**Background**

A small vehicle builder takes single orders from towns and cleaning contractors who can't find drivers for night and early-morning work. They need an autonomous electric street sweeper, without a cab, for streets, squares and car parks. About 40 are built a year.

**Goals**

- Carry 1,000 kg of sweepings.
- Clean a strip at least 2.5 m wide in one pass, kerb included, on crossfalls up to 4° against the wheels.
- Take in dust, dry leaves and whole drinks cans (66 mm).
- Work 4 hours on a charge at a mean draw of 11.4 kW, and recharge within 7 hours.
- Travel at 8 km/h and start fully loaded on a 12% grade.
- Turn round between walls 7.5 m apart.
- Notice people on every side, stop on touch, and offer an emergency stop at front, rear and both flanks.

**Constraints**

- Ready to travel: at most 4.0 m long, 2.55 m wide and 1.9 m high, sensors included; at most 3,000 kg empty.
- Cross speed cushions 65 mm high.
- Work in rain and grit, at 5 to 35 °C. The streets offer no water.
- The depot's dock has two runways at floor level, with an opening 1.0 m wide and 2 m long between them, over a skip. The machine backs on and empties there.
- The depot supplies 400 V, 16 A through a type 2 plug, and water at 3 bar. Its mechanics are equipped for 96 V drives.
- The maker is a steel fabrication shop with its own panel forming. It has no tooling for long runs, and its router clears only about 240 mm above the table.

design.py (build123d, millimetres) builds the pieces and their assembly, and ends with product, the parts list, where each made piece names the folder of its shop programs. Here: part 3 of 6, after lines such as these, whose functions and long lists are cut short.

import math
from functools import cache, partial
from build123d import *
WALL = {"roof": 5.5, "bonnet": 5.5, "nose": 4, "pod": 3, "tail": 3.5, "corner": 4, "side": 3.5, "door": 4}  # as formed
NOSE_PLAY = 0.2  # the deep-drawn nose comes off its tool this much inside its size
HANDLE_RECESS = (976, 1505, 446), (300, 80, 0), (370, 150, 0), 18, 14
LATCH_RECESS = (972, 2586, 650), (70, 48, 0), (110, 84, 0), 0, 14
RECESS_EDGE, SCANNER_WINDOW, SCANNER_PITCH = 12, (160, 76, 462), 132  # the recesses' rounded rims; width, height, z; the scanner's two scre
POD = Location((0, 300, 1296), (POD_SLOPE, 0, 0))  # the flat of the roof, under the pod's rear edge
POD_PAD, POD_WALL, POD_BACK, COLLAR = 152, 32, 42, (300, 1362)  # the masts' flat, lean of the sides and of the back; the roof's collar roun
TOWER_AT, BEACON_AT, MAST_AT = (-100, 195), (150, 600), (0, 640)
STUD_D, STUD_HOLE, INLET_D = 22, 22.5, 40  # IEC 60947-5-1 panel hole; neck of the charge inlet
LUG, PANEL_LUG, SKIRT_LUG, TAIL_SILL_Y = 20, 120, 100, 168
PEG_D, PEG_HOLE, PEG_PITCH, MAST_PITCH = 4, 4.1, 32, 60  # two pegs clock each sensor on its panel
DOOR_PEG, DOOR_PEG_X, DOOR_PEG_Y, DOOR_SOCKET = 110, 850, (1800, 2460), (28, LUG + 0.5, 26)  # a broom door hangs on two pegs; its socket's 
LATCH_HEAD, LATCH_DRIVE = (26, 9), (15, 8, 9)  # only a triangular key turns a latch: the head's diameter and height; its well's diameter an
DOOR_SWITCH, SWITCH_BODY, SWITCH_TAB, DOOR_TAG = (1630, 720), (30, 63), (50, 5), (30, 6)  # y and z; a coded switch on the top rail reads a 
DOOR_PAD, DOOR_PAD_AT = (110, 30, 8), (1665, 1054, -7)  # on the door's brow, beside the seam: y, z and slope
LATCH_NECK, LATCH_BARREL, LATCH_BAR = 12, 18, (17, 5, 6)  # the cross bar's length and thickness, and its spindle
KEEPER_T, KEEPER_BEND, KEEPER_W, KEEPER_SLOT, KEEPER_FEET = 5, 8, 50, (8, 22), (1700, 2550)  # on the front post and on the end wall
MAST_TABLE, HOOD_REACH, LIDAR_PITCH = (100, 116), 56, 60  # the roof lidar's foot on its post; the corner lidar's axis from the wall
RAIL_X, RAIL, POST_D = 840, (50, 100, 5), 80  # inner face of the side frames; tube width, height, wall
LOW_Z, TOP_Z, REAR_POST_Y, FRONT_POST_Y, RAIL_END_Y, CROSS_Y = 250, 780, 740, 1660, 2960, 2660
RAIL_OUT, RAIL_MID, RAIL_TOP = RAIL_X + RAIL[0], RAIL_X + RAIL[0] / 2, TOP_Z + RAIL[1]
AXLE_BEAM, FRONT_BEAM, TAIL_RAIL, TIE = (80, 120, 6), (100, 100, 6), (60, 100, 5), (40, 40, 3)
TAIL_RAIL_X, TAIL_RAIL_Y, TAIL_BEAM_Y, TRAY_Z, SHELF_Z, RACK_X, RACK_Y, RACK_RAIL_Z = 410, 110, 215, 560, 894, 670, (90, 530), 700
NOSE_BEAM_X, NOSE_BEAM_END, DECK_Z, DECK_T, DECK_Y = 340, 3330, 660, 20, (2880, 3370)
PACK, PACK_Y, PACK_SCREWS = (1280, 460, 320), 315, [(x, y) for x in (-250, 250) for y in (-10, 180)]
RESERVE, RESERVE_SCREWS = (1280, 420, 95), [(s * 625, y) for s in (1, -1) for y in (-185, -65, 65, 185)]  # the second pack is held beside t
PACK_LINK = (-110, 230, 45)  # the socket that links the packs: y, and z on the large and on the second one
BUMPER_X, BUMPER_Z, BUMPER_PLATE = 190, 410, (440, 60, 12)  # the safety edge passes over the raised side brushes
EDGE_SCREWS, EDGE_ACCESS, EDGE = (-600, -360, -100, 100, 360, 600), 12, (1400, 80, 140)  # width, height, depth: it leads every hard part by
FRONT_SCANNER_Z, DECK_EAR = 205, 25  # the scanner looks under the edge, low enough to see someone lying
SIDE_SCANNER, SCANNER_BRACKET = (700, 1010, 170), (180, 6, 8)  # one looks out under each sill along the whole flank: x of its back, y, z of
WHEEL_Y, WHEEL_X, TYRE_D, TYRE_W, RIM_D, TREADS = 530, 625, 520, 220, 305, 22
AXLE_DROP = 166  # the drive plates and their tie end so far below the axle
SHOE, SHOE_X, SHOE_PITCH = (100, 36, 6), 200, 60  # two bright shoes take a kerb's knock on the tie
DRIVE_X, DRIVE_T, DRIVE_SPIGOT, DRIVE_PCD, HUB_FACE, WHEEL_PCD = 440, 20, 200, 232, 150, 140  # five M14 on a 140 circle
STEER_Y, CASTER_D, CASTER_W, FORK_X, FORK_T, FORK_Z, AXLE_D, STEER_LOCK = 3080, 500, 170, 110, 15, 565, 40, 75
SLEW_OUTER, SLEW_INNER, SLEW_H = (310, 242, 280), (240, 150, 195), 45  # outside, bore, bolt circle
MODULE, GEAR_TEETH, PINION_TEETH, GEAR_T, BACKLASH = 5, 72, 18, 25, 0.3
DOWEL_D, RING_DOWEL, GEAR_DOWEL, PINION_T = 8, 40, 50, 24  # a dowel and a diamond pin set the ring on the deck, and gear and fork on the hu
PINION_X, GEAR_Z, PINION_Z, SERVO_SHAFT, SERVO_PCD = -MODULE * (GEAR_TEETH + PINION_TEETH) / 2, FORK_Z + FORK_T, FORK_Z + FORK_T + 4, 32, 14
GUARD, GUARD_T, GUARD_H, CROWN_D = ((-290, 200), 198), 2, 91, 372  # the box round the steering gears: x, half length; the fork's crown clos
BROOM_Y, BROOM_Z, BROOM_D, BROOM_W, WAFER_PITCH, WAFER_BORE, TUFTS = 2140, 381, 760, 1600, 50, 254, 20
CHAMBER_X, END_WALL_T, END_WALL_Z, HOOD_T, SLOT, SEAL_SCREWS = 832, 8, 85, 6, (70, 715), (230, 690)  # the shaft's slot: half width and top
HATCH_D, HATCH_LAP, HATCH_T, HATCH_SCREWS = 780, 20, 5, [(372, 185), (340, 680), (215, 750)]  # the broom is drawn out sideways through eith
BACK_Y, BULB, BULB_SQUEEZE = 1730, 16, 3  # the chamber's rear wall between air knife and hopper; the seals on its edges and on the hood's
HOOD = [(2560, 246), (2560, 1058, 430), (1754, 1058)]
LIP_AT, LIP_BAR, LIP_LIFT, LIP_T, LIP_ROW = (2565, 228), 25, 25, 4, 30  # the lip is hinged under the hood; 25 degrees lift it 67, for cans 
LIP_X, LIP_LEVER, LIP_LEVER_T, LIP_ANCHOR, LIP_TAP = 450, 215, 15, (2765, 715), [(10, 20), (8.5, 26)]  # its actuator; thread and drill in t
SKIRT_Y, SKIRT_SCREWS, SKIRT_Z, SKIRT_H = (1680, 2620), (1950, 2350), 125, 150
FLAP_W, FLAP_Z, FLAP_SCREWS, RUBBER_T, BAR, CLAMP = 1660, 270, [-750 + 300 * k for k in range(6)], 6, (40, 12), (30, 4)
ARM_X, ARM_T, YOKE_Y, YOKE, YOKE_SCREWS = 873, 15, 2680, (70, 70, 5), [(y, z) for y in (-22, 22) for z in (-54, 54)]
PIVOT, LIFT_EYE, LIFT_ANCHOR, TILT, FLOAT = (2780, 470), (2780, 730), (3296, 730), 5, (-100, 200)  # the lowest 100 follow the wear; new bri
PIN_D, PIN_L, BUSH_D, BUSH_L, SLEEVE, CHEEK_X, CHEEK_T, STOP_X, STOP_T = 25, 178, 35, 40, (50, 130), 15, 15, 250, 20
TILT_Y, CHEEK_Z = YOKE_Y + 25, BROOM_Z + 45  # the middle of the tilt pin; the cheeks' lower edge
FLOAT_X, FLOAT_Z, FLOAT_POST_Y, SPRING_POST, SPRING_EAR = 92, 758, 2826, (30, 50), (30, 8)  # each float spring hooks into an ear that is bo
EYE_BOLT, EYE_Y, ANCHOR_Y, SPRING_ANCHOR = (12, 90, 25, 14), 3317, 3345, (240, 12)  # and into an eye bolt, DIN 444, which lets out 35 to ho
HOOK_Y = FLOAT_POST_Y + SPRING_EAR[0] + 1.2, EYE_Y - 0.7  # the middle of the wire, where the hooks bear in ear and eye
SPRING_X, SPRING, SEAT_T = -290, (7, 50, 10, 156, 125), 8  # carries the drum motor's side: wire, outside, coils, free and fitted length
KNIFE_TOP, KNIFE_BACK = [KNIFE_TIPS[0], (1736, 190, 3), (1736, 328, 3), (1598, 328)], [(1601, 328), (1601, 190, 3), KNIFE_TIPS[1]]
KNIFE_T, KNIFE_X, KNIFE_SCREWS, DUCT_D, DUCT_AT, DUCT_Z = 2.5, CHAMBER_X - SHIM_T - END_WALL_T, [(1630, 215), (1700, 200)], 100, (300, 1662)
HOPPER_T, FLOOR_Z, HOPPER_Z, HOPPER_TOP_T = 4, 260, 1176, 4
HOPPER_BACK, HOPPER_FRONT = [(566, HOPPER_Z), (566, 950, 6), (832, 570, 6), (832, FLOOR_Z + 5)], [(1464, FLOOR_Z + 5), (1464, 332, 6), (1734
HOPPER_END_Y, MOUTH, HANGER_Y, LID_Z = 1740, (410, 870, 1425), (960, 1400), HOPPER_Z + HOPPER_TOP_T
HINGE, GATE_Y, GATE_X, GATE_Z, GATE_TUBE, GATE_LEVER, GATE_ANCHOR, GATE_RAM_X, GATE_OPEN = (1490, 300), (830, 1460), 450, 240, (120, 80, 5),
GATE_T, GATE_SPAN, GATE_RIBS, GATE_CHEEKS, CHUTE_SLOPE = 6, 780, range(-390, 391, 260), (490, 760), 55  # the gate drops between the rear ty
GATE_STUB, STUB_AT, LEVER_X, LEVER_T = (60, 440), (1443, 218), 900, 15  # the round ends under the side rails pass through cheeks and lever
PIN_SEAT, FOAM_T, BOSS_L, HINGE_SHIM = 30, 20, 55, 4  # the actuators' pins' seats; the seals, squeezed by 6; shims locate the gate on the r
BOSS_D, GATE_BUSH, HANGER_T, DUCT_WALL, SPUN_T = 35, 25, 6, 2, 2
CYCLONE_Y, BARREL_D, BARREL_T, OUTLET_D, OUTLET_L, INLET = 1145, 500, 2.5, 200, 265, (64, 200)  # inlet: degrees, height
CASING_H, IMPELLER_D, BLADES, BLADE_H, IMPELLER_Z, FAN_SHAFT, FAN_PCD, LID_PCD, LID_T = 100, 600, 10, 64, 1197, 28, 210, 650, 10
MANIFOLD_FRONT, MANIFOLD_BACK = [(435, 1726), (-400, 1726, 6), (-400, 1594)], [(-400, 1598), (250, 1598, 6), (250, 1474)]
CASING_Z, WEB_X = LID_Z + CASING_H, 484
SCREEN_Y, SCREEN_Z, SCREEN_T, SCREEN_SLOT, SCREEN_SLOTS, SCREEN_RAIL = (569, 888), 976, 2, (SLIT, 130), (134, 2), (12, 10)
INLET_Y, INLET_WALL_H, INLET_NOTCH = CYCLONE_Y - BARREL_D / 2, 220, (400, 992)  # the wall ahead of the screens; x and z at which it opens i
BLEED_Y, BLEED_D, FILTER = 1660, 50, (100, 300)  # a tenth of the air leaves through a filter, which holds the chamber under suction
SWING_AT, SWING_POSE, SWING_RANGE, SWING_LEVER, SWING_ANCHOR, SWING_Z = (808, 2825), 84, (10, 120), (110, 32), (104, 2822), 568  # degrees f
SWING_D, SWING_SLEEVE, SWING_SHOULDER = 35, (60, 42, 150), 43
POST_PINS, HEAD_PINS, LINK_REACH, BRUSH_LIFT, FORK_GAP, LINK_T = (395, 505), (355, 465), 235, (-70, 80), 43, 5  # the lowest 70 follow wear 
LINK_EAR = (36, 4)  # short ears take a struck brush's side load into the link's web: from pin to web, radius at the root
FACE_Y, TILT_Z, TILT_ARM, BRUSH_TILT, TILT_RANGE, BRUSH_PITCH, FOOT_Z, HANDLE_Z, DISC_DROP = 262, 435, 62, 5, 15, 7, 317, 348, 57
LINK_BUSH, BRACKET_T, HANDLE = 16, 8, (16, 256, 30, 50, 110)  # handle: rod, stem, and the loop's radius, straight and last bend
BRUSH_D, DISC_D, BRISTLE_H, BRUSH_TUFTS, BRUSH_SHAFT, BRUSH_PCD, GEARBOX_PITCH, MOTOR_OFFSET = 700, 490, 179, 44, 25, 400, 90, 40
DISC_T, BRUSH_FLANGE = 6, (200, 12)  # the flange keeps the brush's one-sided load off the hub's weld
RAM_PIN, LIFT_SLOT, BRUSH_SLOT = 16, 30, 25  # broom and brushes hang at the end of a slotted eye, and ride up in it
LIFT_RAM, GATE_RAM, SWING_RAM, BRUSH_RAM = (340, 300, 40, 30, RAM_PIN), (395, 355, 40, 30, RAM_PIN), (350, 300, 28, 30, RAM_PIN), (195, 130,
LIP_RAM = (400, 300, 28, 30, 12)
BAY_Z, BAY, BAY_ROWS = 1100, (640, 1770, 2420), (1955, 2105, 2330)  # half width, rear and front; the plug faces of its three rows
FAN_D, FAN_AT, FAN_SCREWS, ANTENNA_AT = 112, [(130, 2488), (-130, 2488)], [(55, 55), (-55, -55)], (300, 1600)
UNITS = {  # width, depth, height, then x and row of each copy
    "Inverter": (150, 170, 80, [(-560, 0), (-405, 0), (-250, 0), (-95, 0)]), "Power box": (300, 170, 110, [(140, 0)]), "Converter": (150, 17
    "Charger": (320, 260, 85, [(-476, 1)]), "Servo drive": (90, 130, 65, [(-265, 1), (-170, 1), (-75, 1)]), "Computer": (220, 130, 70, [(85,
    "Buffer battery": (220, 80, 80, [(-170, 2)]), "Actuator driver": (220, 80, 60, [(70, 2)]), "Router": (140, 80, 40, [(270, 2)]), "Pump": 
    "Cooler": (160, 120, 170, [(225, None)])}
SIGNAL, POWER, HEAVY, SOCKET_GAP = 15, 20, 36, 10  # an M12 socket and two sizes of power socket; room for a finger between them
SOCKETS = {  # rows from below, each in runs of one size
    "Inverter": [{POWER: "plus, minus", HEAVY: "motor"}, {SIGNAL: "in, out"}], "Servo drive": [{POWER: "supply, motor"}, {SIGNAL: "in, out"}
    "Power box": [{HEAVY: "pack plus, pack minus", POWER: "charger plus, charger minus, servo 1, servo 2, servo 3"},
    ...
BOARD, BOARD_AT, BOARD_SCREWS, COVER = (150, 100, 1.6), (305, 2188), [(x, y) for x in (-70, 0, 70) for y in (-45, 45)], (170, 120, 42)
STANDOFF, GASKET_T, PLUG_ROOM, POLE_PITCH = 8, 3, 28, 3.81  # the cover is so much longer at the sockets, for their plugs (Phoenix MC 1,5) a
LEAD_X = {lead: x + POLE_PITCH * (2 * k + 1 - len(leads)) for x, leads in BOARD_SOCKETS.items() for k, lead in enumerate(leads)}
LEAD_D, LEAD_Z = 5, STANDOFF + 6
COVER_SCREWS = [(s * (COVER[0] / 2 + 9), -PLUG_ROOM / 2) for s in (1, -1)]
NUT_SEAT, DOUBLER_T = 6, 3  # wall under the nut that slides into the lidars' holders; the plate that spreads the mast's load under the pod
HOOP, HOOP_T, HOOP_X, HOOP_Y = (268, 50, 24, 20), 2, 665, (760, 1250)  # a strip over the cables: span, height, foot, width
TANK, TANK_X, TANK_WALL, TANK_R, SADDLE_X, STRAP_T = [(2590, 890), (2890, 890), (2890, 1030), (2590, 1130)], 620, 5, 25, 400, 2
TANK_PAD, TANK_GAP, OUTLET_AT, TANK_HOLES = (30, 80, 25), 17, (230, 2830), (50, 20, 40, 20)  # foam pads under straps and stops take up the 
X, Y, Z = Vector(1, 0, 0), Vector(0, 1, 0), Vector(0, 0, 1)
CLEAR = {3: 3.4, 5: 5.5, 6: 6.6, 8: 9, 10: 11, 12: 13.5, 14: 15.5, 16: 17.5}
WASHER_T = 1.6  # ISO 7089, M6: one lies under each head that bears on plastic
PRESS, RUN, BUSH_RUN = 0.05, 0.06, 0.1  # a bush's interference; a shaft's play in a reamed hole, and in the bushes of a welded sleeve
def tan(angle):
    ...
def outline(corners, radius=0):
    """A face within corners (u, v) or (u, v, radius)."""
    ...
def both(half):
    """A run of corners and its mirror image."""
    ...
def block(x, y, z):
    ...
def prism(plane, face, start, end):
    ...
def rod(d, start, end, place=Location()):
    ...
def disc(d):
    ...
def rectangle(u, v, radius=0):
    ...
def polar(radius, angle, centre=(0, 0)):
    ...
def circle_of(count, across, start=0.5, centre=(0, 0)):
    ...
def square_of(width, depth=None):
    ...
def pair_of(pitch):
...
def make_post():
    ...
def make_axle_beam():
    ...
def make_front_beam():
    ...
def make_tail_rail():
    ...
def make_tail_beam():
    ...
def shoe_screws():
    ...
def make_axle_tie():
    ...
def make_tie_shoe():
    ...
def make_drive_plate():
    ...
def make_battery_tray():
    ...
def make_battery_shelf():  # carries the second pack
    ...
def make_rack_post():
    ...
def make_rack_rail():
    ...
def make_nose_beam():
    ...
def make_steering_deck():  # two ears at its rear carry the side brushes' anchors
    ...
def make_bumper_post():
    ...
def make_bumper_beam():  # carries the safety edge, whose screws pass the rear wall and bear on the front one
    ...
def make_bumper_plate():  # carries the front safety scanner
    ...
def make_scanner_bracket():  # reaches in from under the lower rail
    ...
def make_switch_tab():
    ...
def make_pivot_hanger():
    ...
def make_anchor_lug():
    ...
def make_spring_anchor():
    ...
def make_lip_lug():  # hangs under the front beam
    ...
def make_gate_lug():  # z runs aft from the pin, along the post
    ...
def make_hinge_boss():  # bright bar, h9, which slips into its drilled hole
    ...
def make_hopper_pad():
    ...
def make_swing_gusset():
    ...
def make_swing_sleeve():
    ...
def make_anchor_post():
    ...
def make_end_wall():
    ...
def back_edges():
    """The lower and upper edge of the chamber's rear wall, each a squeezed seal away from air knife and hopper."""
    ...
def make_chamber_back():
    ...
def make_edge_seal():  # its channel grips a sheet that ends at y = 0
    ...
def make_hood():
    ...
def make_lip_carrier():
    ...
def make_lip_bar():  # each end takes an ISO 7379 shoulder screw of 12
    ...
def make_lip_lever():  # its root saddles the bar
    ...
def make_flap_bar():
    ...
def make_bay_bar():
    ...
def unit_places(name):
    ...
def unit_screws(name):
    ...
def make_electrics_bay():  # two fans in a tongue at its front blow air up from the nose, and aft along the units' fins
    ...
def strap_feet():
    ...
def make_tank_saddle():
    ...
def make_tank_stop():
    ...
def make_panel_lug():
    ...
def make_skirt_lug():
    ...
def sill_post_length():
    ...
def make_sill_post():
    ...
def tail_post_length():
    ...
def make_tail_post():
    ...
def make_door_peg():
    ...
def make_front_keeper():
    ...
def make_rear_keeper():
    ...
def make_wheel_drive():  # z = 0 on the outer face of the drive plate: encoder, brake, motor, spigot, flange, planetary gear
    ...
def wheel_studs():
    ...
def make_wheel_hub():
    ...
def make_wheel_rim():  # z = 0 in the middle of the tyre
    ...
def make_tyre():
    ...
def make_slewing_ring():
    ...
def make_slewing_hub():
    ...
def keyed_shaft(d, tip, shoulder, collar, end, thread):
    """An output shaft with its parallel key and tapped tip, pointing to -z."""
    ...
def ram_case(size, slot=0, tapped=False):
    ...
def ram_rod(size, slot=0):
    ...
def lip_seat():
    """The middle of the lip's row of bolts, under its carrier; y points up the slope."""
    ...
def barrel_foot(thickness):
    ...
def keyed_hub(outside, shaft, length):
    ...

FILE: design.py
def tube_edges():
    """The rear and the front face of the gate's tube."""
    front = STUB_AT[0] - GATE_STUB[0] / 2 - 10
    return front - GATE_TUBE[0], front


def make_gate_stub():
    return rod(GATE_STUB[0], 0, GATE_STUB[1])


def make_gate_cheek():  # welded all round the tube and the stub, on both faces
    (rear, front), low, (y, z), ring_r = tube_edges(), GATE_Z - GATE_TUBE[1], STUB_AT, GATE_STUB[0] / 2 + 10
    face = outline([(rear - 12, low - 10, 12), (front + 6, low - 10, 14), (y + ring_r, z - 21, 30), (y + ring_r, z + ring_r, 38), (rear - 12, z + ring_r, 12)])
    return plate(face, 10, [(y, z, GATE_STUB[0] + 0.4)], [rectangle((rear - 0.2, front + 0.2), (low - 0.2, GATE_Z + 0.2), 1.5 * GATE_TUBE[2])])


def make_gate_rib():
    return box_tube(TIE, tube_edges()[0] - GATE_Y[0] - 10)


def gate_eye():
    return polar(GATE_LEVER[0], 90 - GATE_LEVER[1], HINGE)


def make_gate_lever():
    (y, z), (u, v), ring_r = polar(GATE_LEVER[0], 90 - GATE_LEVER[1]), (a - b for a, b in zip(STUB_AT, HINGE)), GATE_STUB[0] / 2 + 14
    corners = [(u - ring_r, v - ring_r, ring_r), (u + 27, v - ring_r, ring_r), (58, -10, 80), (y + 32, z + 28, 28), (y - 28, z + 36, 28), (u - ring_r, v + 22, 60)]
    return plate(outline(corners), LEVER_T, [(0, 0, GATE_BUSH), (y, z, BOSS_D + 0.3), (u, v, GATE_STUB[0] + 0.4)])


def make_hinge_shim():
    return plate(disc(BOSS_D), HINGE_SHIM, [(0, 0, 20.5)])


def make_lever_boss():
    return worked(rod(BOSS_D, 0, PIN_SEAT), [rod(RAM_PIN, 0, PIN_SEAT)])


def make_gate_bush():
    return turned((GATE_BUSH + PRESS, 0, LEVER_T), bore=20, edge=0.5)


def make_gate_seal():  # both seals hang under the hopper, out of the load's way
    half, rear, front = MOUTH
    return plate(rectangle((-half - 33, half + 33), (rear - 33, front + 33), 20), FOAM_T, windows=[rectangle((-half - 3, half + 3), (rear - 3, front + 3), 10)])


def make_barrel_seal():
    return barrel_foot(FOAM_T)


# ---------------------------------------------------------------- side brushes: y along the arm from its post
def make_swing_bush():
    return flanged_bush(SWING_SLEEVE[1], SWING_D, 30, 55, 3.8)


def make_swing_shaft():
    length = SWING_SHOULDER + SWING_SLEEVE[2] + 8
    return worked(turned((50, 0, SWING_SHOULDER), (SWING_D - BUSH_RUN, SWING_SHOULDER, length), edge=1), [rod(12, length - 24, length), rod(10.2, length - 32, length)])


def make_swing_lever():
    reach = SWING_LEVER[0]
    return plate(outline([(-50, -50, 45), (50, -50, 45), (50, 40, 45), (17, reach + 18, 15), (-17, reach + 18, 15), (-50, 40, 45)]), 15, [(0, reach, 12)])


def make_post_cheek():
    return plate(outline([(-26, SWING_Z, 0), (-22, POST_PINS[0] - 22, 20), (22, POST_PINS[0] - 22, 20), (26, SWING_Z, 0)]), 8, [(0, z, LINK_BUSH) for z in POST_PINS])


def link_length():
    return math.hypot(LINK_REACH, POST_PINS[0] - HEAD_PINS[0])


def link_run():
    inner = FORK_GAP / 2 + 8.5
    return [(inner, -18), (inner, 30, LINK_T), (-inner, 30, LINK_T), (-inner, -18)]


def make_brush_link():  # a channel along z with a pair of ears at each end
    length, (ear, root) = link_length(), LINK_EAR
    web = length / 2 - ear
    ears = outline([(-length / 2 - 18, -18, 17), (length / 2 + 18, -18, 17), (length / 2 + 18, 18, 17), (web, 18, root), (web, 50, 0), (-web, 50, 0), (-web, 18, root), (-length / 2 - 18, 18, 17)])
    with BuildPart() as part:
        add(folded(link_run(), LINK_T, length + 40, [rod(12, -50, 50, facing((0, 0, s * length / 2), X)) for s in (1, -1)]))
        add(prism(Plane.ZY, ears, -50, 50), mode=Mode.INTERSECT)
    return part.part


def make_link_bush():
    return turned((LINK_BUSH + PRESS, 0, 8), bore=12, edge=0.3)


def make_head_cheek():
    low, high = HEAD_PINS[0] - 22, HEAD_PINS[1] + 22
    return plate(outline([(LINK_REACH - 22, low, 20), (FACE_Y, low, 0), (FACE_Y, high + 25, 0), (LINK_REACH - 22, high, 20)]), 8, [(LINK_REACH, z, LINK_BUSH) for z in HEAD_PINS])


def make_head_face():
    return plate(rectangle((-40, 40), (HEAD_PINS[0] - 26, HEAD_PINS[1] + 54), 6), 12, [(0, TILT_Z, 12), (0, TILT_Z + TILT_ARM, 12)])


def foot():
    """The underside of the motor bracket's foot at the brush's axis, in the arm's frame before the tilt."""
    return Location((0, FACE_Y + 20, FOOT_Z + 8), (-BRUSH_PITCH, 0, 0)) * Pos(0, 76, -8)


def bracket_run():
    root = (FACE_Y + 12 + BRACKET_T, FOOT_Z + BRACKET_T)
    return [(root[0], TILT_Z + TILT_ARM + 24), (*root, 10), polar(142, -BRUSH_PITCH, root)]


def make_motor_bracket():  # drawn in y and z, as the arm carries it
    to_piece = facing((0, 0, 0), X).inverse()
    with BuildSketch() as slot:
        SlotArc(Edge.make_circle(TILT_ARM, start_angle=90 - TILT_RANGE, end_angle=90 + TILT_RANGE), 12.4)
    face = to_piece * facing((0, FACE_Y + 10, TILT_Z), Y)
    less = [face * prism(Plane.XY, slot.sketch.face(), 0, 12), rod(12.4, 0, 12, face), rod(50, -1, 9, to_piece * foot()), *(rod(CLEAR[8], -1, 9, to_piece * foot() * Pos(*p)) for p in square_of(GEARBOX_PITCH))]
    return folded(bracket_run(), BRACKET_T, 130, less)


def make_brush_gearbox():  # z = 0 on its mounting face
    body = prism(Plane.XY, rectangle((-57, 57), (-57, MOTOR_OFFSET + 50), 10), 0, 78)
    return worked(body, [rod(35.1, 0, 60), *(rod(8, 0, 16, Pos(*p)) for p in square_of(GEARBOX_PITCH))], [rod(96, 78, 136, Pos(0, MOTOR_OFFSET))])


def make_brush_motor():
    return worked(turned((88, 136, 234), edge=5), more=[rod(16, 40, 56, facing((0, 0, 205), -Y))])


def make_brush_shaft():
    return keyed_shaft(BRUSH_SHAFT, -59, -20, 35, 68, 8)


def make_brush_hub():
    return keyed_hub(60, BRUSH_SHAFT, 40)


def make_brush_flange():
    return plate(disc(BRUSH_FLANGE[0]), BRUSH_FLANGE[1], [(0, 0, 60.3)])


def make_brush_disc():
    return plate(disc(DISC_D - 10), DISC_T, [(0, 0, 60.3), *holes(circle_of(4, BRUSH_PCD), CLEAR[8])])


def make_brush_block():
    return plate(disc(DISC_D), 22, [(0, 0, DISC_D - 150), *holes(circle_of(4, BRUSH_PCD), 8)])


def make_brush_bristles():
    def wreath(outer, inner, z):
        step = 360 / BRUSH_TUFTS
        rim = [Vector(*polar(r, step * (k + f)), z) for k in range(BRUSH_TUFTS) for r, f in ((outer, 0), (outer, 0.55), (outer - 22, 0.78))]
        return Wire.make_polygon(rim), Plane.XY.offset(z) * Wire.make_circle(inner)

    (top, top_in), (tips, tips_in) = wreath(DISC_D / 2 - 6, DISC_D / 2 - 70, 0), wreath(BRUSH_D / 2, BRUSH_D / 2 - 110, -BRISTLE_H)
    return worked(Solid.make_loft([top, tips], ruled=True), [Solid.make_loft([top_in, tips_in], ruled=True)])


def make_brush_handle():  # sets the tilt by hand
    d, length, radius, straight, angle = HANDLE
    with BuildPart() as part:
        with BuildLine(Plane.XZ):
            stem = Line((0, 0), (length, 0))
            JernArc(stem @ 1, stem % 1, radius, 180)
            back = Line((length, 2 * radius), (length - straight, 2 * radius))
            JernArc(back @ 1, back % 1, radius, angle)
        with BuildSketch(Plane.YZ):
            Circle(d / 2)
        sweep()
    return part.part


# ---------------------------------------------------------------- electrics, lamps and water
def plug_places(name):
    """Each socket's place and diameter, by its name."""
    places, low = {}, 8
    for runs in SOCKETS[name]:
        row = [(socket, d) for d, sockets in runs.items() for socket in sockets.split(", ")]
        x = (SOCKET_GAP - sum(d + SOCKET_GAP for _, d in row)) / 2
        for socket, d in row:
            places[socket] = facing((x + d / 2, UNITS[name][1] / 2, low + max(runs) / 2), Y), d
            x += d + SOCKET_GAP
        low += max(runs) + SOCKET_GAP
    return places


def make_unit(name):
    width, depth, height = UNITS[name][:3]
    base = plate(rectangle((-width / 2, width / 2), (-depth / 2, depth / 2), 5), 5, holes(unit_screws(name), CLEAR[6]))
    case = prism(Plane.XY, rectangle((16 - width / 2, width / 2 - 16), (-depth / 2, depth / 2), 6), 0, height)
    root = height - {"Charger": 40, "Cooler": 120}.get(name, 10)
    fins = [block((x - 3, x + 3), (-depth, depth), (root, height)) for x in range(-(width // 24 - 3) * 12, width // 2 - 24, 12)]
    return worked(base, fins if name in ("Inverter", "Converter", "Charger", "Computer", "Servo drive", "Cooler") else (), [case, *(rod(d, -1, 12, place) for place, d in plug_places(name).values())])


def make_bay_fan():  # its rotor turns inside the guard
    bars = [block((-FAN_D / 2 - 1, FAN_D / 2 + 1), (y - 1, y + 1), (35, 38)) & rod(FAN_D + 2, 0, 38) for y in range(-45, 46, 10)]
    frame = [pipe(FAN_D + 8, 4, 38), rod(45, 4, 36), *bars, *(rod(12, FAN_D / 2 + 1, FAN_D / 2 + 16, facing((0, 0, 20), X * s)) for s in (1, -1))]
    return worked(plate(rectangle((-65, 65), (-65, 65), 8), 5, [(0, 0, FAN_D), *holes(FAN_SCREWS, CLEAR[6])]), more=frame)


def make_antenna():
    return worked(turned((70, 0, 20), edge=8), more=[shank(6, 8)])


def make_battery_pack():
    x, y, height = PACK[0] / 2, PACK[1] / 2, PACK[2]
    case = prism(Plane.XY, rectangle((-x + 30, x - 30), (-y + 6, y - 6), 20), 0, height)
    lid = prism(Plane.XY, rectangle((-x + 20, x - 20), (-y, y), 24), height - 50, height - 38)
    return worked(case, [rod(12, 0, 24, Pos(*p)) for p in PACK_SCREWS], [lid, rod(HEAVY, x - 31, x, facing((0, *PACK_LINK[:2]), X)), *(rod(d, x - 31, x, facing((0, at, 230), -X)) for at, d in ((-124, 20), (-90, 36), (-30, 36)))])


def make_reserve_pack():  # a flat case on a base whose ends take the screws
    x, y, height = RESERVE[0] / 2, RESERVE[1] / 2, RESERVE[2]
    base = plate(rectangle((-x, x), (-y, y), 5), 5, holes(RESERVE_SCREWS, CLEAR[6]))
    case = prism(Plane.XY, rectangle((32 - x, x - 32), (-y, y), 6), 0, height)
    return worked(base, more=[case, rod(HEAVY, x - 33, x, facing((0, PACK_LINK[0], PACK_LINK[2]), X))])


def make_output_board():
    return plate(rectangle((-BOARD[0] / 2, BOARD[0] / 2), (-BOARD[1] / 2, BOARD[1] / 2)), BOARD[2], holes(BOARD_SCREWS, 3.2))


def make_earth_clamp():
    return worked(block((-9, 24), (-8, 8), (0, 5)), [rod(CLEAR[6], 0, 5)], [block((10, 24), (-8, 8), (0, 12))])


def hoop_run():
    half, height, foot = HOOP[0] / 2, HOOP[1], HOOP[2]
    return [(-half - foot, HOOP_T), (-half, HOOP_T, 3), (-half, height, 3), (half, height, 3), (half, HOOP_T, 3), (half + foot, HOOP_T)]


def make_cable_hoop():
    return folded(hoop_run(), HOOP_T, HOOP[3])


def make_standoff():
    return worked(hexagon(5.5, 0, STANDOFF), [rod(3, 1, STANDOFF)], [shank(3, 5)])


def round_cover(margin):
    x, y = COVER[0] / 2 + margin, COVER[1] / 2 + margin
    return rectangle((-x, x), (-y - PLUG_ROOM, y), 8 + margin)


def lead_strip(margin):
    return rectangle((min(LEAD_X.values()) - POLE_PITCH - margin, max(LEAD_X.values()) + POLE_PITCH + margin), (LEAD_Z - 3.5 - margin, LEAD_Z + 3.5 + margin), 2)


def make_board_cover():  # shut all round: a gasket lies in its rim, and the leads pass a foam strip
    ears = plate(Pos(0, -PLUG_ROOM / 2) * rectangle((-COVER[0] / 2 - 18, COVER[0] / 2 + 18), (-10, 10), 8), 5, holes(COVER_SCREWS, CLEAR[6]))
    hollows = [prism(Plane.XY, round_cover(-2.5), 5, COVER[2] - 2.5), prism(Plane.XY, round_cover(-6), 0, 5), plate(round_cover(1.5), GASKET_T - 0.9, windows=[round_cover(-3.5)]),
               prism(Plane.XZ, lead_strip(0), 0, COVER[1])]
    return worked(prism(Plane.XY, round_cover(0), 0, COVER[2]), hollows, [ears, plate(round_cover(4), 5)])


def make_cover_gasket():
    return plate(round_cover(1), GASKET_T, windows=[round_cover(-3)])


def make_lead_seal():
    return plate(lead_strip(5), GASKET_T, [(x, LEAD_Z, LEAD_D) for x in LEAD_X.values()])


def tank_body(inset):
    with BuildPart() as part:
        with BuildSketch():
            add(outline(TANK))
            offset(amount=-inset, kind=Kind.INTERSECTION)
        extrude(amount=TANK_X - inset, both=True)
        fillet(part.edges(), TANK_R - inset)
    return part.part


def tank_top(y, offset=0):
    """A place on the tank's sloping top, or so far above it."""
    (front, low), (rear, high) = TANK[2:]
    return facing((y, high + (low - high) * (y - rear) / (front - rear), 0), (high - low, front - rear, 0)) * Pos(0, 0, offset)


def tank_ports():
    """The vented cap on top, the outlet in the floor, the float valve in the right end, and the level switch in the left."""
    return list(zip([tank_top(2665), facing((OUTLET_AT[1], TANK[0][1], OUTLET_AT[0]), -Y), facing((2655, 1055, TANK_X), Z), facing((2640, 932, -TANK_X), -Z)], TANK_HOLES))


def make_water_tank():
    return worked(tank_body(0), [tank_body(TANK_WALL), *(rod(d, -TANK_WALL - 2, 1, place) for place, d in tank_ports())])


def make_tank_cap():  # with a barb behind the wall
    return turned((52, -12, -TANK_WALL - 0.6), (50.4, -TANK_WALL - 0.6, 0), (66, 0, 14), edge=3)


def make_tank_outlet():
    return turned((22, -12, -TANK_WALL - 0.6), (20.4, -TANK_WALL - 0.6, 0), (30, 0, 5), (10, 5, 25), bore=6)


def grommet(hole, bore):
    return turned((hole + 2, -12, -TANK_WALL - 0.6), (hole + 0.4, -TANK_WALL - 0.6, 0), (hole + 10, 0, 5), bore=bore)


def make_tank_inlet():  # a float valve, which shuts when the water reaches it
    return turned((38, -80, -12), (30, -12, 5), (38, 5, 9), (10, 9, 25), bore=6)


def make_level_switch():
    return turned((18, -60, -12), (12, -12, 5), (18, 5, 20))


def make_tank_pad():
    width, length, thickness = TANK_PAD
    return plate(rectangle((-width / 2, width / 2), (-length / 2, length / 2), 3), thickness)


def make_fill_coupling():  # z = 0 bears on the deck's underside
    return worked(turned((10, -40, -DECK_T), (16, -DECK_T, 0), (22, 0, 38)), [rod(6, -40, 38)], [hexagon(24, 0, 10) - rod(6, 0, 10)])


def strap_run():
    (rear, low), (front, _), (_, front_top), (_, rear_top) = TANK
    slope = (rear_top - front_top) / (front - rear)
    rear, front, rise, fall = rear - TANK_GAP, front + TANK_GAP, TANK_GAP * math.hypot(1, slope), TANK_GAP * slope
    return [(front + 38, low), (front, low, 3), (front, front_top + rise - fall, TANK_R), (rear, rear_top + rise + fall, TANK_R), (rear, low, 3), (rear - 38, low)]


def make_tank_strap():
    return folded(strap_run(), STRAP_T, 30, [rod(CLEAR[8], TANK[0][1] - 1, TANK[0][1] + 4, facing((y, 0, 0), Y)) for y in strap_feet()])


def fitting(*steps, stud=STUD_D, edge=2):
    """A lamp, button or sensor on a hollow threaded neck; z = 0 bears on the panel."""
    return turned((stud, -20, 0), *steps, edge=edge)


def pegs(pitch=PEG_PITCH):
    return [rod(PEG_D, -2.8, 0, Pos(*at)) for at in pair_of(pitch)]


def make_tail_lamp():
    return worked(fitting((114, 0, 8), (108, 8, 22), edge=5), [revolved([(26, 18), (34, 18), (38, 23), (22, 23)])])


def make_reverse_lamp():
    return fitting((64, 0, 5), (58, 5, 16), edge=5)


def make_marker_lamp():
    return fitting((44, 0, 16), edge=6)


def make_headlamp():
    return fitting((84, 0, 8), (78, 8, 24), edge=6)


def make_stop_collar():
    return fitting((72, 0, 4), (38, 4, 26))


def make_stop_head():
    return turned((20, 26, 34), (42, 34, 50), edge=5)


def make_rear_camera():
    return worked(fitting((40, 0, 4)), more=[prism(Plane.XY, outline([(-32, -34, 6), (32, -34, 6), (32, 66, 28), (-32, 66, 28)]), 4, 40), rod(30, 40, 44, Pos(0, 30)), *pegs()])


def make_main_switch():
    return worked(fitting((50, 0, 12)), more=[prism(Plane.XY, rectangle((-6, 6), (-22, 22), 4), 12, 26), *pegs()])


def make_charge_inlet():  # IEC 62196 type 2, under its cap
    return fitting((74, 0, 14), (78, 14, 34), stud=INLET_D, edge=5)


def make_latch():
    return turned((STUD_D, -LATCH_NECK, 0), (44, 0, 5), bore=LATCH_BARREL + 0.1, edge=1)


def make_latch_key():  # shut, its cross bar lies behind the keeper; a quarter turn with a triangular key lines it up with the slot
    (length, thickness, spindle), back, (head, top), (well, depth, triangle) = LATCH_BAR, -LATCH_NECK - KEEPER_T - 0.2, LATCH_HEAD, LATCH_DRIVE
    bar = prism(Plane.XY, rectangle((-length / 2, length / 2), (-spindle / 2, spindle / 2), 2), back - thickness, back)
    body = turned((spindle, back, 0.5 - LATCH_NECK), (LATCH_BARREL, 0.5 - LATCH_NECK, 5.1), (head, 5.1, top), edge=1)
    return worked(body, [prism(Plane.XY, disc(well) - outline(circle_of(3, triangle, 0.75)), top - depth, top)], [bar])


def make_door_switch():
    return fitting((SWITCH_BODY[0], 0, SWITCH_BODY[1]))


def make_door_tag():  # z = 0 is bonded to the door
    return turned((DOOR_TAG[0], 0, DOOR_TAG[1]), edge=1)


def make_door_pad():
    length, width, thickness = DOOR_PAD
    return plate(rectangle((-length / 2, length / 2), (-width / 2, width / 2), 6), thickness)


def make_roof_handle():
    feet = [prism(Plane.XY, rectangle((-14, 14), (y - 24, y + 24), 8), 2, 10) for y in (-52, 52)]
    return worked(fitting((34, 0, 4)), more=[prism(Plane.XY, rectangle((-6, 6), (-60, 60), 3), 3, 8), *feet])


def make_beacon():
    return fitting((104, 0, 18), (98, 18, 72), edge=16)


def make_tower_base():
    return fitting((44, 0, 48))


def make_tower_lens():  # two stacked lights
    return turned((46, 48, 69), (43, 69, 71), (46, 71, 92), edge=1)


def make_tower_top():
    return turned((46, 92, 178), edge=4)


def make_lidar():  # two M6 and the cable in its foot
    return worked(turned((86, 0, 18), (78, 18, 56), (86, 56, 74), edge=3), [rod(6, 0, 12, Pos(s * LIDAR_PITCH / 2, 0)) for s in (1, -1)])


def make_lidar_window():
    return pipe(83, 2.5, 38)


def nut_slot(mouth):
    """A hole for the conduit bush, and a slot that opens toward y = mouth and keeps its nut from turning."""
    half = (STUD_D + 6.6) / 2
    return rod(STUD_HOLE, 0, 17), block((-half, half), sorted((mouth, -math.copysign(17, mouth))), (NUT_SEAT, NUT_SEAT + 6.5))


def make_lidar_mast():  # leans forward to a table; the cable runs down inside it
    reach, top = MAST_TABLE
    side = outline([(-32, 0), (30, 0), (26, top - 36, 20), (60, top - 8, 10), (reach + 46, top - 8), (reach + 46, top), (-6, top, 24), (-28, top - 46, 40)])
    with BuildPart() as part:
        add(prism(Plane.YZ, side, -40, 40))
        add(prism(Plane.XY, rectangle((-40, 40), (-40, reach + 46), 24), 0, top), mode=Mode.INTERSECT)
        add([*nut_slot(60), prism(Plane.YZ, outline([(-9, 16, 0), (9, 16, 0), (9, 30, 8), (60, 50, 0), (60, 78, 0), (-9, 60, 16)]), -8, 8), rod(22, top - 10, top, Pos(0, reach))], mode=Mode.SUBTRACT)
        add([rod(CLEAR[6], top - 10, top, Pos(s * LIDAR_PITCH / 2, reach)) for s in (1, -1)], mode=Mode.SUBTRACT)
        add(pegs(MAST_PITCH))
    return part.part


def make_lidar_hood():  # z = 0 on the corner's wall, y up; the lidar hangs from it
    axis = facing((0, 0, HOOD_REACH), Y)
    screws = [rod(d, start, 80, axis * Pos(s * LIDAR_PITCH / 2, 0)) for s in (1, -1) for d, start in ((CLEAR[6], -16), (13, -8))]
    room = prism(Plane.XZ, rectangle((-18, 18), (16, HOOD_REACH + 36), 12), -64, 16)
    return worked(axis * turned((104, -16, 72), edge=10), [*nut_slot(-20), room, *screws], [block((-20, 20), (-16, 22), (0, 16)), *pegs()])


def make_mast_doubler():
    return plate(outline(both([(190, 520), (188, 598), (168, 620), (92, 660)]), 10), DOUBLER_T, holes((MAST_AT, BEACON_AT), STUD_HOLE))


def make_hollow_screw():
    return worked(hexagon(STUD_D + 6, 0, 6), [rod(15, -24, 6)], [shank(STUD_D, 20)])


def make_front_scanner():
    return worked(fitting((70, 0, 12), (60, 12, 44), edge=8), more=pegs())


def scanner_ears():
    return plate(rectangle((-SCANNER_PITCH / 2 - 10, SCANNER_PITCH / 2 + 10), (-12, 12), 6), 6, holes(pair_of(SCANNER_PITCH), CLEAR[6]))


def make_safety_scanner():  # z = 0 on its back, y up
    return worked(prism(Plane.XZ, rectangle((-52, 52), (0, 86), 20), -20, 70), more=[scanner_ears(), rod(14, 70, 82, facing((0, 0, 30), -Y))])


def make_side_scanner():  # z = 0 on its back, y up; only its round head hangs below the sill
    return worked(prism(Plane.XZ, rectangle((-52, 52), (0, 86), 20), -40, 18), more=[scanner_ears(), rod(70, 18, 54, facing((0, 0, 46), -Y)), rod(14, 86, 98, Pos(0, 22))])


def make_scanner_pad():
    return plate(rectangle((-SCANNER_PITCH / 2 - 24, SCANNER_PITCH / 2 + 24), (-20, 20), 3), 12, holes(pair_of(SCANNER_PITCH), 6))


def make_edge_rail():
    x, z = EDGE[0] / 2, EDGE[1] / 2
    return plate(rectangle((-x, x), (-z, z)), 12, [(at, 0, 6) for at in EDGE_SCREWS])


def make_safety_edge():  # hollow, so that it gives while the machine stops
    x, z, depth = EDGE[0] / 2, EDGE[1] / 2, EDGE[2]
    section = lambda wall: outline([(wall - z, 12 + wall, 0), (z - wall, 12 + wall, 0), (z - wall, depth - wall, 36 - wall), (wall - z, depth - wall, 36 - wall)])
    return prism(Plane.YZ, section(0) - section(5), -x, x)


# ---------------------------------------------------------------- placing
PLACED = {}  # name: the body and the shape of each copy
HANDS = {"right": 1, "left": -1}
POST = Location((*SWING_AT, 0), (0, 0, SWING_POSE - 90))
BRACKET = POST * Pos(0, 0, TILT_Z) * Rot(0, BRUSH_TILT, 0) * Pos(0, 0, -TILT_Z)
BRUSH = BRACKET * foot()
DRIVE, FORK, FAN = facing((DRIVE_X + DRIVE_T, WHEEL_Y, TYRE_D / 2), X), Pos(0, STEER_Y), Pos(0, CYCLONE_Y)
CASTER, PINION = facing((0, STEER_Y, CASTER_D / 2), X), Location((PINION_X, STEER_Y, 0), (0, 0, 180 / PINION_TEETH))
BROOM, ACROSS, FLIP = facing((0, BROOM_Y, BROOM_Z), X), facing((0, 0, 0), X), Rot(0, 180, 0)
FLAP = facing((0, HOOD[0][0] + HOOD_T, FLAP_Z), Y)
LIP, LIP_PIN, LIP_EYE = lip_seat(), facing((0, *LIP_AT), X), (LIP_AT[0] + LIP_LEVER, LIP_AT[1])
REAR_FLAP = facing((0, KNIFE_BACK[0][0] - KNIFE_T, FLAP_Z + 5), -Y)
SCANNER = facing((0, TAIL_BEAM_Y - RAIL[0] / 2, TRAY_Z - 70), -Y)
BUMPER, TIE_AT = facing((0, DECK_Y[1], BUMPER_Z), Y), (WHEEL_Y - 142, TYRE_D / 2 - AXLE_DROP + 26)
FRONT_SCANNER, SIDE_SCANNERS = facing((0, DECK_Y[1], FRONT_SCANNER_Z), Y), twins(facing(SIDE_SCANNER, X))
SCANNER_SEATS, EDGE_SEAT = [SCANNER * Pos(0, 0, 12), FRONT_SCANNER * Pos(0, 0, BUMPER_PLATE[2])], BUMPER * Pos(0, 0, TIE[0])
DECK_TOP, RAM_Z = DECK_Z + DECK_T, SWING_Z + 15 + SWING_RAM[3] / 2
SWING_EYE = polar(SWING_LEVER[0], SWING_POSE + SWING_LEVER[1], SWING_AT)
LINK_X = FORK_GAP / 2 + 8.5 + LINK_T


def up(z):
    return Pos(0, 0, z)


def at_each(place, points, z=0):
    return [place * Pos(*point, z) for point in points]


def paired(body, *places):
    """Places on a body of the right side, and their like on the left one."""
    return {f"right {body}": list(places), f"left {body}": list(map(mirrored, places))}


def copies(name, piece, *places):
    """The copies of a piece. Each of places is a list for the frame, or lists by body."""
    for group in places:
        for body, spots in (group if isinstance(group, dict) else {"frame": group}).items():
            PLACED.setdefault(name, []).extend((body, spot * piece) for spot in spots)
    return [shape for _, shape in PLACED[name]]


def spot(place, x=0, y=0, z=0):
    return (place * Pos(x, y, z)).position


def stroke(rear, front, pin):
    """Where an actuator's case and rod lie between two pins."""
    way = (Vector(front) - Vector(rear)).normalized()
    return [Location(Plane(eye, x_dir=pin, z_dir=Vector(pin).cross(way))) for eye in (rear, front)]


def link(level, roll):
    rear, front = spot(POST, 0, 0, POST_PINS[level]), spot(POST, 0, LINK_REACH, HEAD_PINS[level])
    return facing((rear + front) / 2, front - rear) * Rot(0, 0, roll)


def lug(place, length, way=None):
    """Where a tapped bar stands at the back of a seat. It lies level, or along way."""
    normal = -Plane(place).z_dir
    way = way or Vector(normal.X, normal.Y, 0).normalized()
    lean = normal - way * normal.dot(way)
    return Location(Plane(place.position - way * length, x_dir=lean if lean.length > 0.02 else Z, z_dir=way))


def seats(*uses):
    """The seats of these (panel, use) on both sides."""
    return twins(*(place for panel, use in uses for place in fittings(panel)[use]))


def behind(panel, places):
    """The backs of these seats, with z into the machine."""
    play = NOSE_PLAY if panel == "nose" else 0
    return [place * up(-WALL[panel] - play) * FLIP for place in places]


def backs(*uses):
    return twins(*(place for panel, use in uses for place in behind(panel, fittings(panel)[use])))


def on_washers(places):
    return [place * up(WASHER_T) for place in places]


def on_pod(at):
    return POD * Pos(*at, POD_PAD)


def handed(place, thickness):
    """A flat piece on the right, and the same turned over on the left."""
    return [place, mirrored(place) * up(thickness) * FLIP]


LIFT_RAM_AT = stroke((0, *LIFT_ANCHOR), (0, *LIFT_EYE), -X)
LIP_RAM_AT = stroke((LIP_X, *LIP_ANCHOR), (LIP_X, *LIP_EYE), -X)
GATE_RAM_AT = stroke((GATE_RAM_X, *GATE_ANCHOR), (GATE_RAM_X, *gate_eye()), X)
SWING_RAM_AT = stroke((*SWING_ANCHOR, RAM_Z), (*SWING_EYE, RAM_Z), Z)
BRUSH_RAM_AT = stroke(spot(POST, z=POST_PINS[0]), spot(POST, 0, LINK_REACH, HEAD_PINS[1]), Plane(POST).x_dir)
PINS = [[POST * facing((0, y, z[level]), X) for y, z in ((0, POST_PINS), (LINK_REACH, HEAD_PINS))] for level in (0, 1)]
GATE_PIN, LIFT_PIN, TILT_PIN = facing((0, *HINGE), X), facing((0, *PIVOT), X), facing((0, TILT_Y, BROOM_Z), -Y)
SPRING_FOOT = Pos(SPRING_X, YOKE_Y, BROOM_Z + YOKE[1] / 2)

FLOAT_HOOKS = [facing((s * FLOAT_X, HOOK_Y[0], FLOAT_Z), Y) for s in (1, -1)]
TANK_PORTS = [ACROSS * place for place, _ in tank_ports()]
UNIT_SCREWS = [place * Pos(*point, 5) for name in UNITS for place in unit_places(name) for point in unit_screws(name)]
BOARD_PLACE = Pos(*BOARD_AT, BAY_Z)

if __name__ == "__main__":
    stops = [*seats(("side", "stop")), *fittings("tail")["stop"], *seats(("nose", "stop"))]
    latches, handles, headlamps = {"frame": seats(("side", "latch")), **paired("door", *fittings("door")["latch"])}, seats(("roof", "latch")), seats(("nose", "headlamp"))
    latch_seats = [(body, place) for body, places in latches.items() for place in places]
    tail_lamps, reverse_lamps, markers = seats(("corner", "tail lamp")), seats(("corner", "reverse lamp")), seats(("nose", "marker"))
    camera, switch, inlet = (fittings("tail")[use] for use in ("camera", "switch", "inlet"))
    front_scanner, hood, mast, tower, beacon = fittings("nose")["lidar"], fittings("corner")["hood"], [on_pod(MAST_AT)], [on_pod(TOWER_AT)], [on_pod(BEACON_AT)]
    lidars = [mast[0] * Pos(0, *MAST_TABLE), hood[0] * facing((0, -16, HOOD_REACH), -Y)]
    lugs, skirt_lugs = [(panel, "lug") for panel in ("corner", "side")], [("bonnet", "skirt"), ("nose", "skirt")]
    necks = [*backs(("side", "stop"), ("side", "latch"), ("roof", "latch"), ("nose", "headlamp"), ("nose", "stop"), ("nose", "marker"), ("corner", "tail lamp"), ("corner", "reverse lamp")),
             *behind("tail", fittings("tail")["stop"] + camera + switch), *behind("nose", front_scanner)]
    skirt_seats, tail_seats, panel_seats = seats(*skirt_lugs), seats(("tail", "skirt"), ("tail", "sill")), seats(*lugs, ("side", "sill"))
    pod_seats, lidar_seats = [POD * place * up(WALL["pod"]) for place in pod_screws()], [place * Pos(s * LIDAR_PITCH / 2, 0, -8) * FLIP for place in lidars for s in (1, -1)]
    wheel, ends = DRIVE * up(WHEEL_X - DRIVE_X - DRIVE_T), [BROOM * up(BROOM_W / 2), BROOM * FLIP * up(BROOM_W / 2)]
    servo, fan_motor = Pos(PINION_X, STEER_Y, DECK_TOP), FAN * up(CASING_Z + 8 + LID_T)
    fan_hub, idler = FAN * up(IMPELLER_Z + 25), ends[1] * up(ARM_X + ARM_T - BROOM_W / 2)
    pin_ends = {"fork": [CASTER * FLIP * up(FORK_X + FORK_T)], "pinion": [PINION * up(PINION_Z) * FLIP], "frame": [LIFT_PIN * FLIP * up(PIN_L / 2)], "cradle": [TILT_PIN * FLIP * up(PIN_L / 2)],
                **paired("arm", POST * up(TOP_Z + 4))}
    guard, tilt_seats = FORK * up(DECK_Z - GUARD_H - GUARD_T), [POST * facing((0, FACE_Y + 20, z), Y) for z in (TILT_Z, TILT_Z + TILT_ARM)]
    gate_pins = [facing((RAIL_OUT + PIN_SEAT, *GATE_ANCHOR), X), facing((RAIL_OUT + PIN_SEAT + 0.3, *gate_eye()), X)]
    gate_nuts = [place * up(-PIN_SEAT - GATE_RAM[3]) * FLIP for place in gate_pins]
    hub_ends = {"impeller": [fan_hub * FLIP], **paired("brush", BRUSH * up(-60) * FLIP)}
    ram_pins = [facing((CHEEK_X + CHEEK_T, *eye), X) for eye in (LIFT_ANCHOR, LIFT_EYE)]
    seals = twins(*(facing((CHAMBER_X + END_WALL_T, BROOM_Y + s * (SLOT[0] + 20), 0), X) for s in (-1, 1)))
    hatch_seats = twins(*(facing((CHAMBER_X + END_WALL_T + HATCH_T, BROOM_Y + s * y, z), X) for s in (1, -1) for y, z in HATCH_SCREWS))
    back_seals = [Pos(0, BACK_Y - HOOD_T / 2, z) * ACROSS * Rot(0, 0, turn) for z, turn in zip(back_edges(), (180, 0))]
    knife_seats, shoe = twins(*at_each(ACROSS, KNIFE_SCREWS, CHAMBER_X + END_WALL_T)), facing((0, TIE_AT[0] - TIE[0] / 2, TIE_AT[1]), -Y)
    spring_posts = [facing((s * CHEEK_X, FLOAT_POST_Y, FLOAT_Z), X * s) for s in (1, -1)]
    eye_nuts = [facing((s * FLOAT_X, y, FLOAT_Z), way) for y, way in ((ANCHOR_Y, -Y), (ANCHOR_Y + SPRING_ANCHOR[1], Y)) for s in (1, -1)]
    lip_side, lip_pins = ACROSS * up(LIP_X - LIP_RAM[3] / 2 - LIP_LEVER_T), [facing((LIP_X + LIP_RAM[3] / 2, *eye), X) for eye in (LIP_ANCHOR, LIP_EYE)]
    switch_seats = twins(facing((RAIL_OUT, *DOOR_SWITCH), X))
    chute = Location(Plane((MOUTH[0] + 3, 0, FLOOR_Z + 5), x_dir=Y, z_dir=(tan(CHUTE_SLOPE), 0, -1))) * up(-HOPPER_T)
    bleed = facing((MANIFOLD_FRONT[-1][0] - HOPPER_T, BLEED_Y, LID_Z + CASING_H / 2), -X)
    screens = [Pos(s * (CHAMBER_X + HOPPER_T + 0.5) / 2, sum(SCREEN_Y) / 2, SCREEN_Z) for s in (1, -1)]
    screen_rails = [facing((0, y, z), X) for y in (HOPPER_BACK[0][0] + SCREEN_RAIL[0] / 2, INLET_Y - HOPPER_T - SCREEN_RAIL[0] / 2)
                    for z in (SCREEN_Z - SCREEN_RAIL[1] / 2, SCREEN_Z + SCREEN_T + 1 + SCREEN_RAIL[1] / 2)]
    pads = twins(facing((SADDLE_X, TANK[0][0] - TANK_GAP, 965), Y), facing((SADDLE_X, TANK[1][0] + TANK_GAP, 965), -Y), ACROSS * up(SADDLE_X) * tank_top(2740, TANK_GAP) * FLIP * Rot(0, 0, 90))
    pads += twins(facing((TANK_X + TANK_GAP, CROSS_Y + FRONT_BEAM[0] / 2, 938), -X))
    skirts = [Pos(CHAMBER_X + END_WALL_T, 0), Location((-CHAMBER_X - END_WALL_T, sum(SKIRT_Y), 0), (0, 0, 180))]
    ducts, row = [Pos(s * DUCT_AT[0], DUCT_AT[1], KNIFE_TOP[-1][1] + KNIFE_T) for s in (1, -1)], [(x, 0) for x in FLAP_SCREWS]
    assembly = Compound(children=[
        *copies("Front beam", make_front_beam(), [facing((-RAIL_X, CROSS_Y + FRONT_BEAM[0] / 2, TOP_Z + RAIL[1] / 2), X)]),  # Front beam
        *copies("Top rail", make_top_rail(), twins(facing((RAIL_MID, REAR_POST_Y, TOP_Z + RAIL[1] / 2), Y))),  # Top rail
        *copies("Post", make_post(), twins(*(Pos(RAIL_MID, y + POST_D / 2, LOW_Z) for y in (REAR_POST_Y, FRONT_POST_Y)))),  # Post
        *copies("Lower rail", make_lower_rail(), twins(facing((RAIL_MID, REAR_POST_Y + POST_D, HINGE[1]), Y))),  # Lower rail
        *copies("Axle beam", make_axle_beam(), [facing((-RAIL_X, REAR_POST_Y + POST_D / 2, TRAY_Z - AXLE_BEAM[1] / 2), X)]),  # Axle beam
        *copies("Tail rail", make_tail_rail(), twins(facing((TAIL_RAIL_X, TAIL_RAIL_Y, TRAY_Z - TAIL_RAIL[1] / 2), Y))),  # Tail rail
        *copies("Tail beam", make_tail_beam(), [facing((TAIL_RAIL[0] / 2 - TAIL_RAIL_X, TAIL_BEAM_Y, TRAY_Z - RAIL[1] / 2), X)]),  # Tail beam
        *copies("Drive plate", make_drive_plate(), [Pos(0, WHEEL_Y, TYRE_D / 2) * place for place in sides(DRIVE_X, DRIVE_T)]),  # Drive plate
        *copies("Axle tie", make_axle_tie(), [facing((-DRIVE_X, *TIE_AT), X)]),  # Axle tie
        *copies("Tie shoe", make_tie_shoe(), at_each(shoe, pair_of(2 * SHOE_X))),  # Tie shoe
        *copies("Shoe bolt", make_bolt(8, 60), [shoe * Pos(x, 0, SHOE[2]) for x in shoe_screws()]),  # Shoe bolt
        *copies("Shoe nut", make_lock_nut(8), [shoe * Pos(x, 0, -TIE[0]) * FLIP for x in shoe_screws()]),  # Shoe nut
        *copies("Scanner pad", make_scanner_pad(), [SCANNER]),  # Scanner pad
        *copies("Battery tray", make_battery_tray(), [up(TRAY_Z)]),  # Battery tray
        *copies("Rack post", make_rack_post(), twins(*(Pos(RACK_X, y, TRAY_Z + 6) for y in RACK_Y))),  # Rack post
        *copies("Rack rail", make_rack_rail(), twins(facing((RACK_X + TIE[0] / 2 + 25, RACK_Y[0] - TIE[0] / 2, RACK_RAIL_Z), Y))),  # Rack rail
        *copies("Battery shelf", make_battery_shelf(), [up(SHELF_Z)]),  # Battery shelf
        *copies("Nose beam", make_nose_beam(), twins(facing((NOSE_BEAM_X, CROSS_Y, TOP_Z - RAIL[1] / 2), Y))),  # Nose beam
        *copies("Steering deck", make_steering_deck(), [FORK * up(DECK_Z)]),  # Steering deck
        *copies("Bumper post", make_bumper_post(), twins(Pos(BUMPER_X, DECK_Y[1] - TIE[0] / 2, FRONT_SCANNER_Z - TIE[0] / 2))),  # Bumper post
        *copies("Bumper beam", make_bumper_beam(), [facing((-EDGE[0] / 2, DECK_Y[1] + TIE[0] / 2, BUMPER_Z), X)]),  # Bumper beam
        *copies("Bumper plate", make_bumper_plate(), [FRONT_SCANNER]),  # Bumper plate
        *copies("Scanner bracket", make_scanner_bracket(), [facing((0, SIDE_SCANNER[1], 0), -Y * s) for s in (1, -1)]),  # Scanner bracket
        *copies("Switch tab", make_switch_tab(), switch_seats),  # Switch tab
        *copies("Pivot hanger", make_pivot_hanger(), [Pos(0, *PIVOT) * place for place in sides(PIN_L / 2 - 20, 20)]),  # Pivot hanger
        *copies("Anchor lug", make_anchor_lug(), [Pos(0, *LIFT_ANCHOR) * place for place in sides(CHEEK_X, CHEEK_T)]),  # Anchor lug
        *copies("Spring anchor", make_spring_anchor(), [facing((0, ANCHOR_Y, FLOAT_Z), Y)]),  # Spring anchor
        *copies("Lip lug", make_lip_lug(), [Pos(0, *LIP_ANCHOR) * lip_side]),  # Lip lug
        *copies("Gate lug", make_gate_lug(), [facing((s * (RAIL_OUT + PIN_SEAT / 2), *GATE_ANCHOR), -Y) for s in (1, -1)]),  # Gate lug
        *copies("Hinge boss", make_hinge_boss(), twins(GATE_PIN * up(RAIL_X))),  # Hinge boss
        *copies("Hopper pad", make_hopper_pad(), [Location((s * RAIL_MID, y, RAIL_TOP), (0, 0, 90 - 90 * s)) for s in (1, -1) for y in HANGER_Y]),  # Hopper pad
        *copies("Swing gusset", make_swing_gusset(), handed(Pos(*SWING_AT, TOP_Z - 15), 15)),  # Swing gusset
        *copies("Swing sleeve", make_swing_sleeve(), twins(Pos(*SWING_AT, TOP_Z - SWING_SLEEVE[2]))),  # Swing sleeve
        *copies("Anchor post", make_anchor_post(), twins(Pos(*SWING_ANCHOR, RAM_Z + SWING_RAM[3] / 2))),  # Anchor post
        *copies("End wall", make_end_wall(), sides(CHAMBER_X, END_WALL_T)),  # End wall
        *copies("Hood", make_hood(), [ACROSS]),  # Hood
        *copies("Chamber back", make_chamber_back(), [facing((0, BACK_Y, 0), -Y)]),  # Chamber back
        *copies("Edge seal", make_edge_seal(), back_seals, [Pos(0, HOOD[-1][0], HOOD[-1][1] + HOOD_T / 2) * ACROSS * Rot(0, 0, 90)]),  # Edge seal
        *copies("Lip bar", make_lip_bar(), {"lip": [LIP_PIN * up(1 - CHAMBER_X)]}),  # Lip bar
        *copies("Lip carrier", make_lip_carrier(), {"lip": [ACROSS]}),  # Lip carrier
        *copies("Lip lever", make_lip_lever(), {"lip": [Pos(0, *LIP_AT) * lip_side]}),  # Lip lever
        *copies("Lip bush", make_link_bush(), twins(LIP_PIN * up(CHAMBER_X + END_WALL_T) * FLIP)),  # Lip bush
        *copies("Lip screw", make_shoulder_screw(12, 12), {"lip": twins(LIP_PIN * up(CHAMBER_X - 1 + 12))}),  # Lip screw
        *copies("Lip actuator", ram_case(LIP_RAM), {"lip case": LIP_RAM_AT[:1]}),  # Lip actuator
        *copies("Lip rod", ram_rod(LIP_RAM), {"lip rod": LIP_RAM_AT[1:]}),  # Lip rod
        *copies("Lip pin", make_shoulder_screw(12, 30), {"frame": lip_pins[:1], "lip": lip_pins[1:]}),  # Lip pin
        *copies("Flap bar", make_flap_bar(), [FLAP], {"lip": [LIP]}),  # Flap bar
        *copies("Bay bar", make_bay_bar(), [facing((-BAY[0], y, BAY_Z - 21), X) for y in (1830, 2040)]),  # Bay bar
        *copies("Electrics bay", make_electrics_bay(), [up(BAY_Z - 6)]),  # Electrics bay
        *copies("Tank saddle", make_tank_saddle(), twins(Pos(SADDLE_X, 0, RAIL_TOP))),  # Tank saddle
        *copies("Tank stop", make_tank_stop(), twins(Pos(TANK_X + TANK_GAP + TIE[0] / 2, CROSS_Y + FRONT_BEAM[0] / 2, RAIL_TOP))),  # Tank stop
        *copies("Panel lug", make_panel_lug(), [lug(place, PANEL_LUG) for place in backs(*lugs)]),  # Panel lug
        *copies("Skirt lug", make_skirt_lug(), [lug(place, SKIRT_LUG) for place in backs(*skirt_lugs, ("tail", "skirt"))]),  # Skirt lug
        *copies("Sill post", make_sill_post(), [lug(place, sill_post_length(), -Z) for place in backs(("side", "sill"))]),  # Sill post
        *copies("Tail post", make_tail_post(), [lug(place, tail_post_length(), -Z) for place in backs(("tail", "sill"))]),  # Tail post
        *copies("Door peg", make_door_peg(), twins(*(facing((DOOR_PEG_X, y, TOP_Z - LUG / 2), X) for y in DOOR_PEG_Y))),  # Door peg
        *copies("Front keeper", make_front_keeper(), [up(LATCH_RECESS[0][2]) * turn for turn in (Location(), FLIP)]),  # Front keeper
        *copies("Rear keeper", make_rear_keeper(), [up(HANDLE_RECESS[0][2]) * turn for turn in (Location(), FLIP)]),  # Rear keeper
        *copies("Battery pack", make_battery_pack(), [Pos(0, PACK_Y, TRAY_Z + 6)]),  # Battery pack
        *copies("Pack bolt", make_bolt(12, 25), [place * FLIP for place in at_each(Pos(0, PACK_Y), PACK_SCREWS, TRAY_Z)]),  # Pack bolt
        *copies("Reserve pack", make_reserve_pack(), [Pos(0, PACK_Y, SHELF_Z + 6)]),  # Reserve pack
        *copies("Reserve screw", make_button_screw(12), at_each(Pos(0, PACK_Y), RESERVE_SCREWS, SHELF_Z + 11)),  # Reserve screw
        *copies("Safety scanner", make_safety_scanner(), SCANNER_SEATS),  # Safety scanner
        *copies("Side scanner", make_side_scanner(), SIDE_SCANNERS),  # Side scanner
        *copies("Scanner screw", make_cap_screw(6, 16), *(at_each(place, pair_of(SCANNER_PITCH), 6) for place in SCANNER_SEATS + SIDE_SCANNERS)),  # Scanner screw
        *copies("Door switch", make_door_switch(), [place * up(SWITCH_TAB[1]) for place in switch_seats]),  # Door switch
        *copies("Switch nut", make_ring_nut(), [place * FLIP for place in switch_seats]),  # Switch nut
        *copies("Edge rail", make_edge_rail(), [EDGE_SEAT]),  # Edge rail
        *copies("Safety edge", make_safety_edge(), [EDGE_SEAT]),  # Safety edge
        *copies("Edge screw", make_cap_screw(6, 12), [BUMPER * Pos(x, 0, TIE[0] - TIE[2]) * FLIP for x in EDGE_SCREWS]),  # Edge screw
        *copies("Wheel drive", make_wheel_drive(), twins(DRIVE)),  # Wheel drive
        *copies("Wheel hub", make_wheel_hub(), paired("wheel", DRIVE)),  # Wheel hub
        *copies("Drive bolt", make_bolt(12, 40), twins(*at_each(DRIVE * FLIP, circle_of(8, DRIVE_PCD), DRIVE_T))),  # Drive bolt
        *copies("Wheel rim", make_wheel_rim(), paired("wheel", wheel)),  # Wheel rim
        *copies("Tyre", make_tyre(), paired("wheel", wheel)),  # Tyre
        *copies("Wheel bolt", make_bolt(14, 25), paired("wheel", *at_each(DRIVE, wheel_studs(), HUB_FACE + 8))),  # Wheel bolt
        *copies("Slewing ring", make_slewing_ring(), [FORK * up(DECK_Z - SLEW_H)]),  # Slewing ring
        *copies("Slewing hub", make_slewing_hub(), {"fork": [FORK * up(GEAR_Z + GEAR_T)]}),  # Slewing hub
        *copies("Ring bolt", make_bolt(12, 50), at_each(FORK, circle_of(8, SLEW_OUTER[2]), DECK_TOP)),  # Ring bolt
        *copies("Ring dowel", make_dowel(RING_DOWEL), at_each(FORK, circle_of(2, SLEW_OUTER[2])[:1], DECK_TOP - RING_DOWEL)),  # Ring dowel
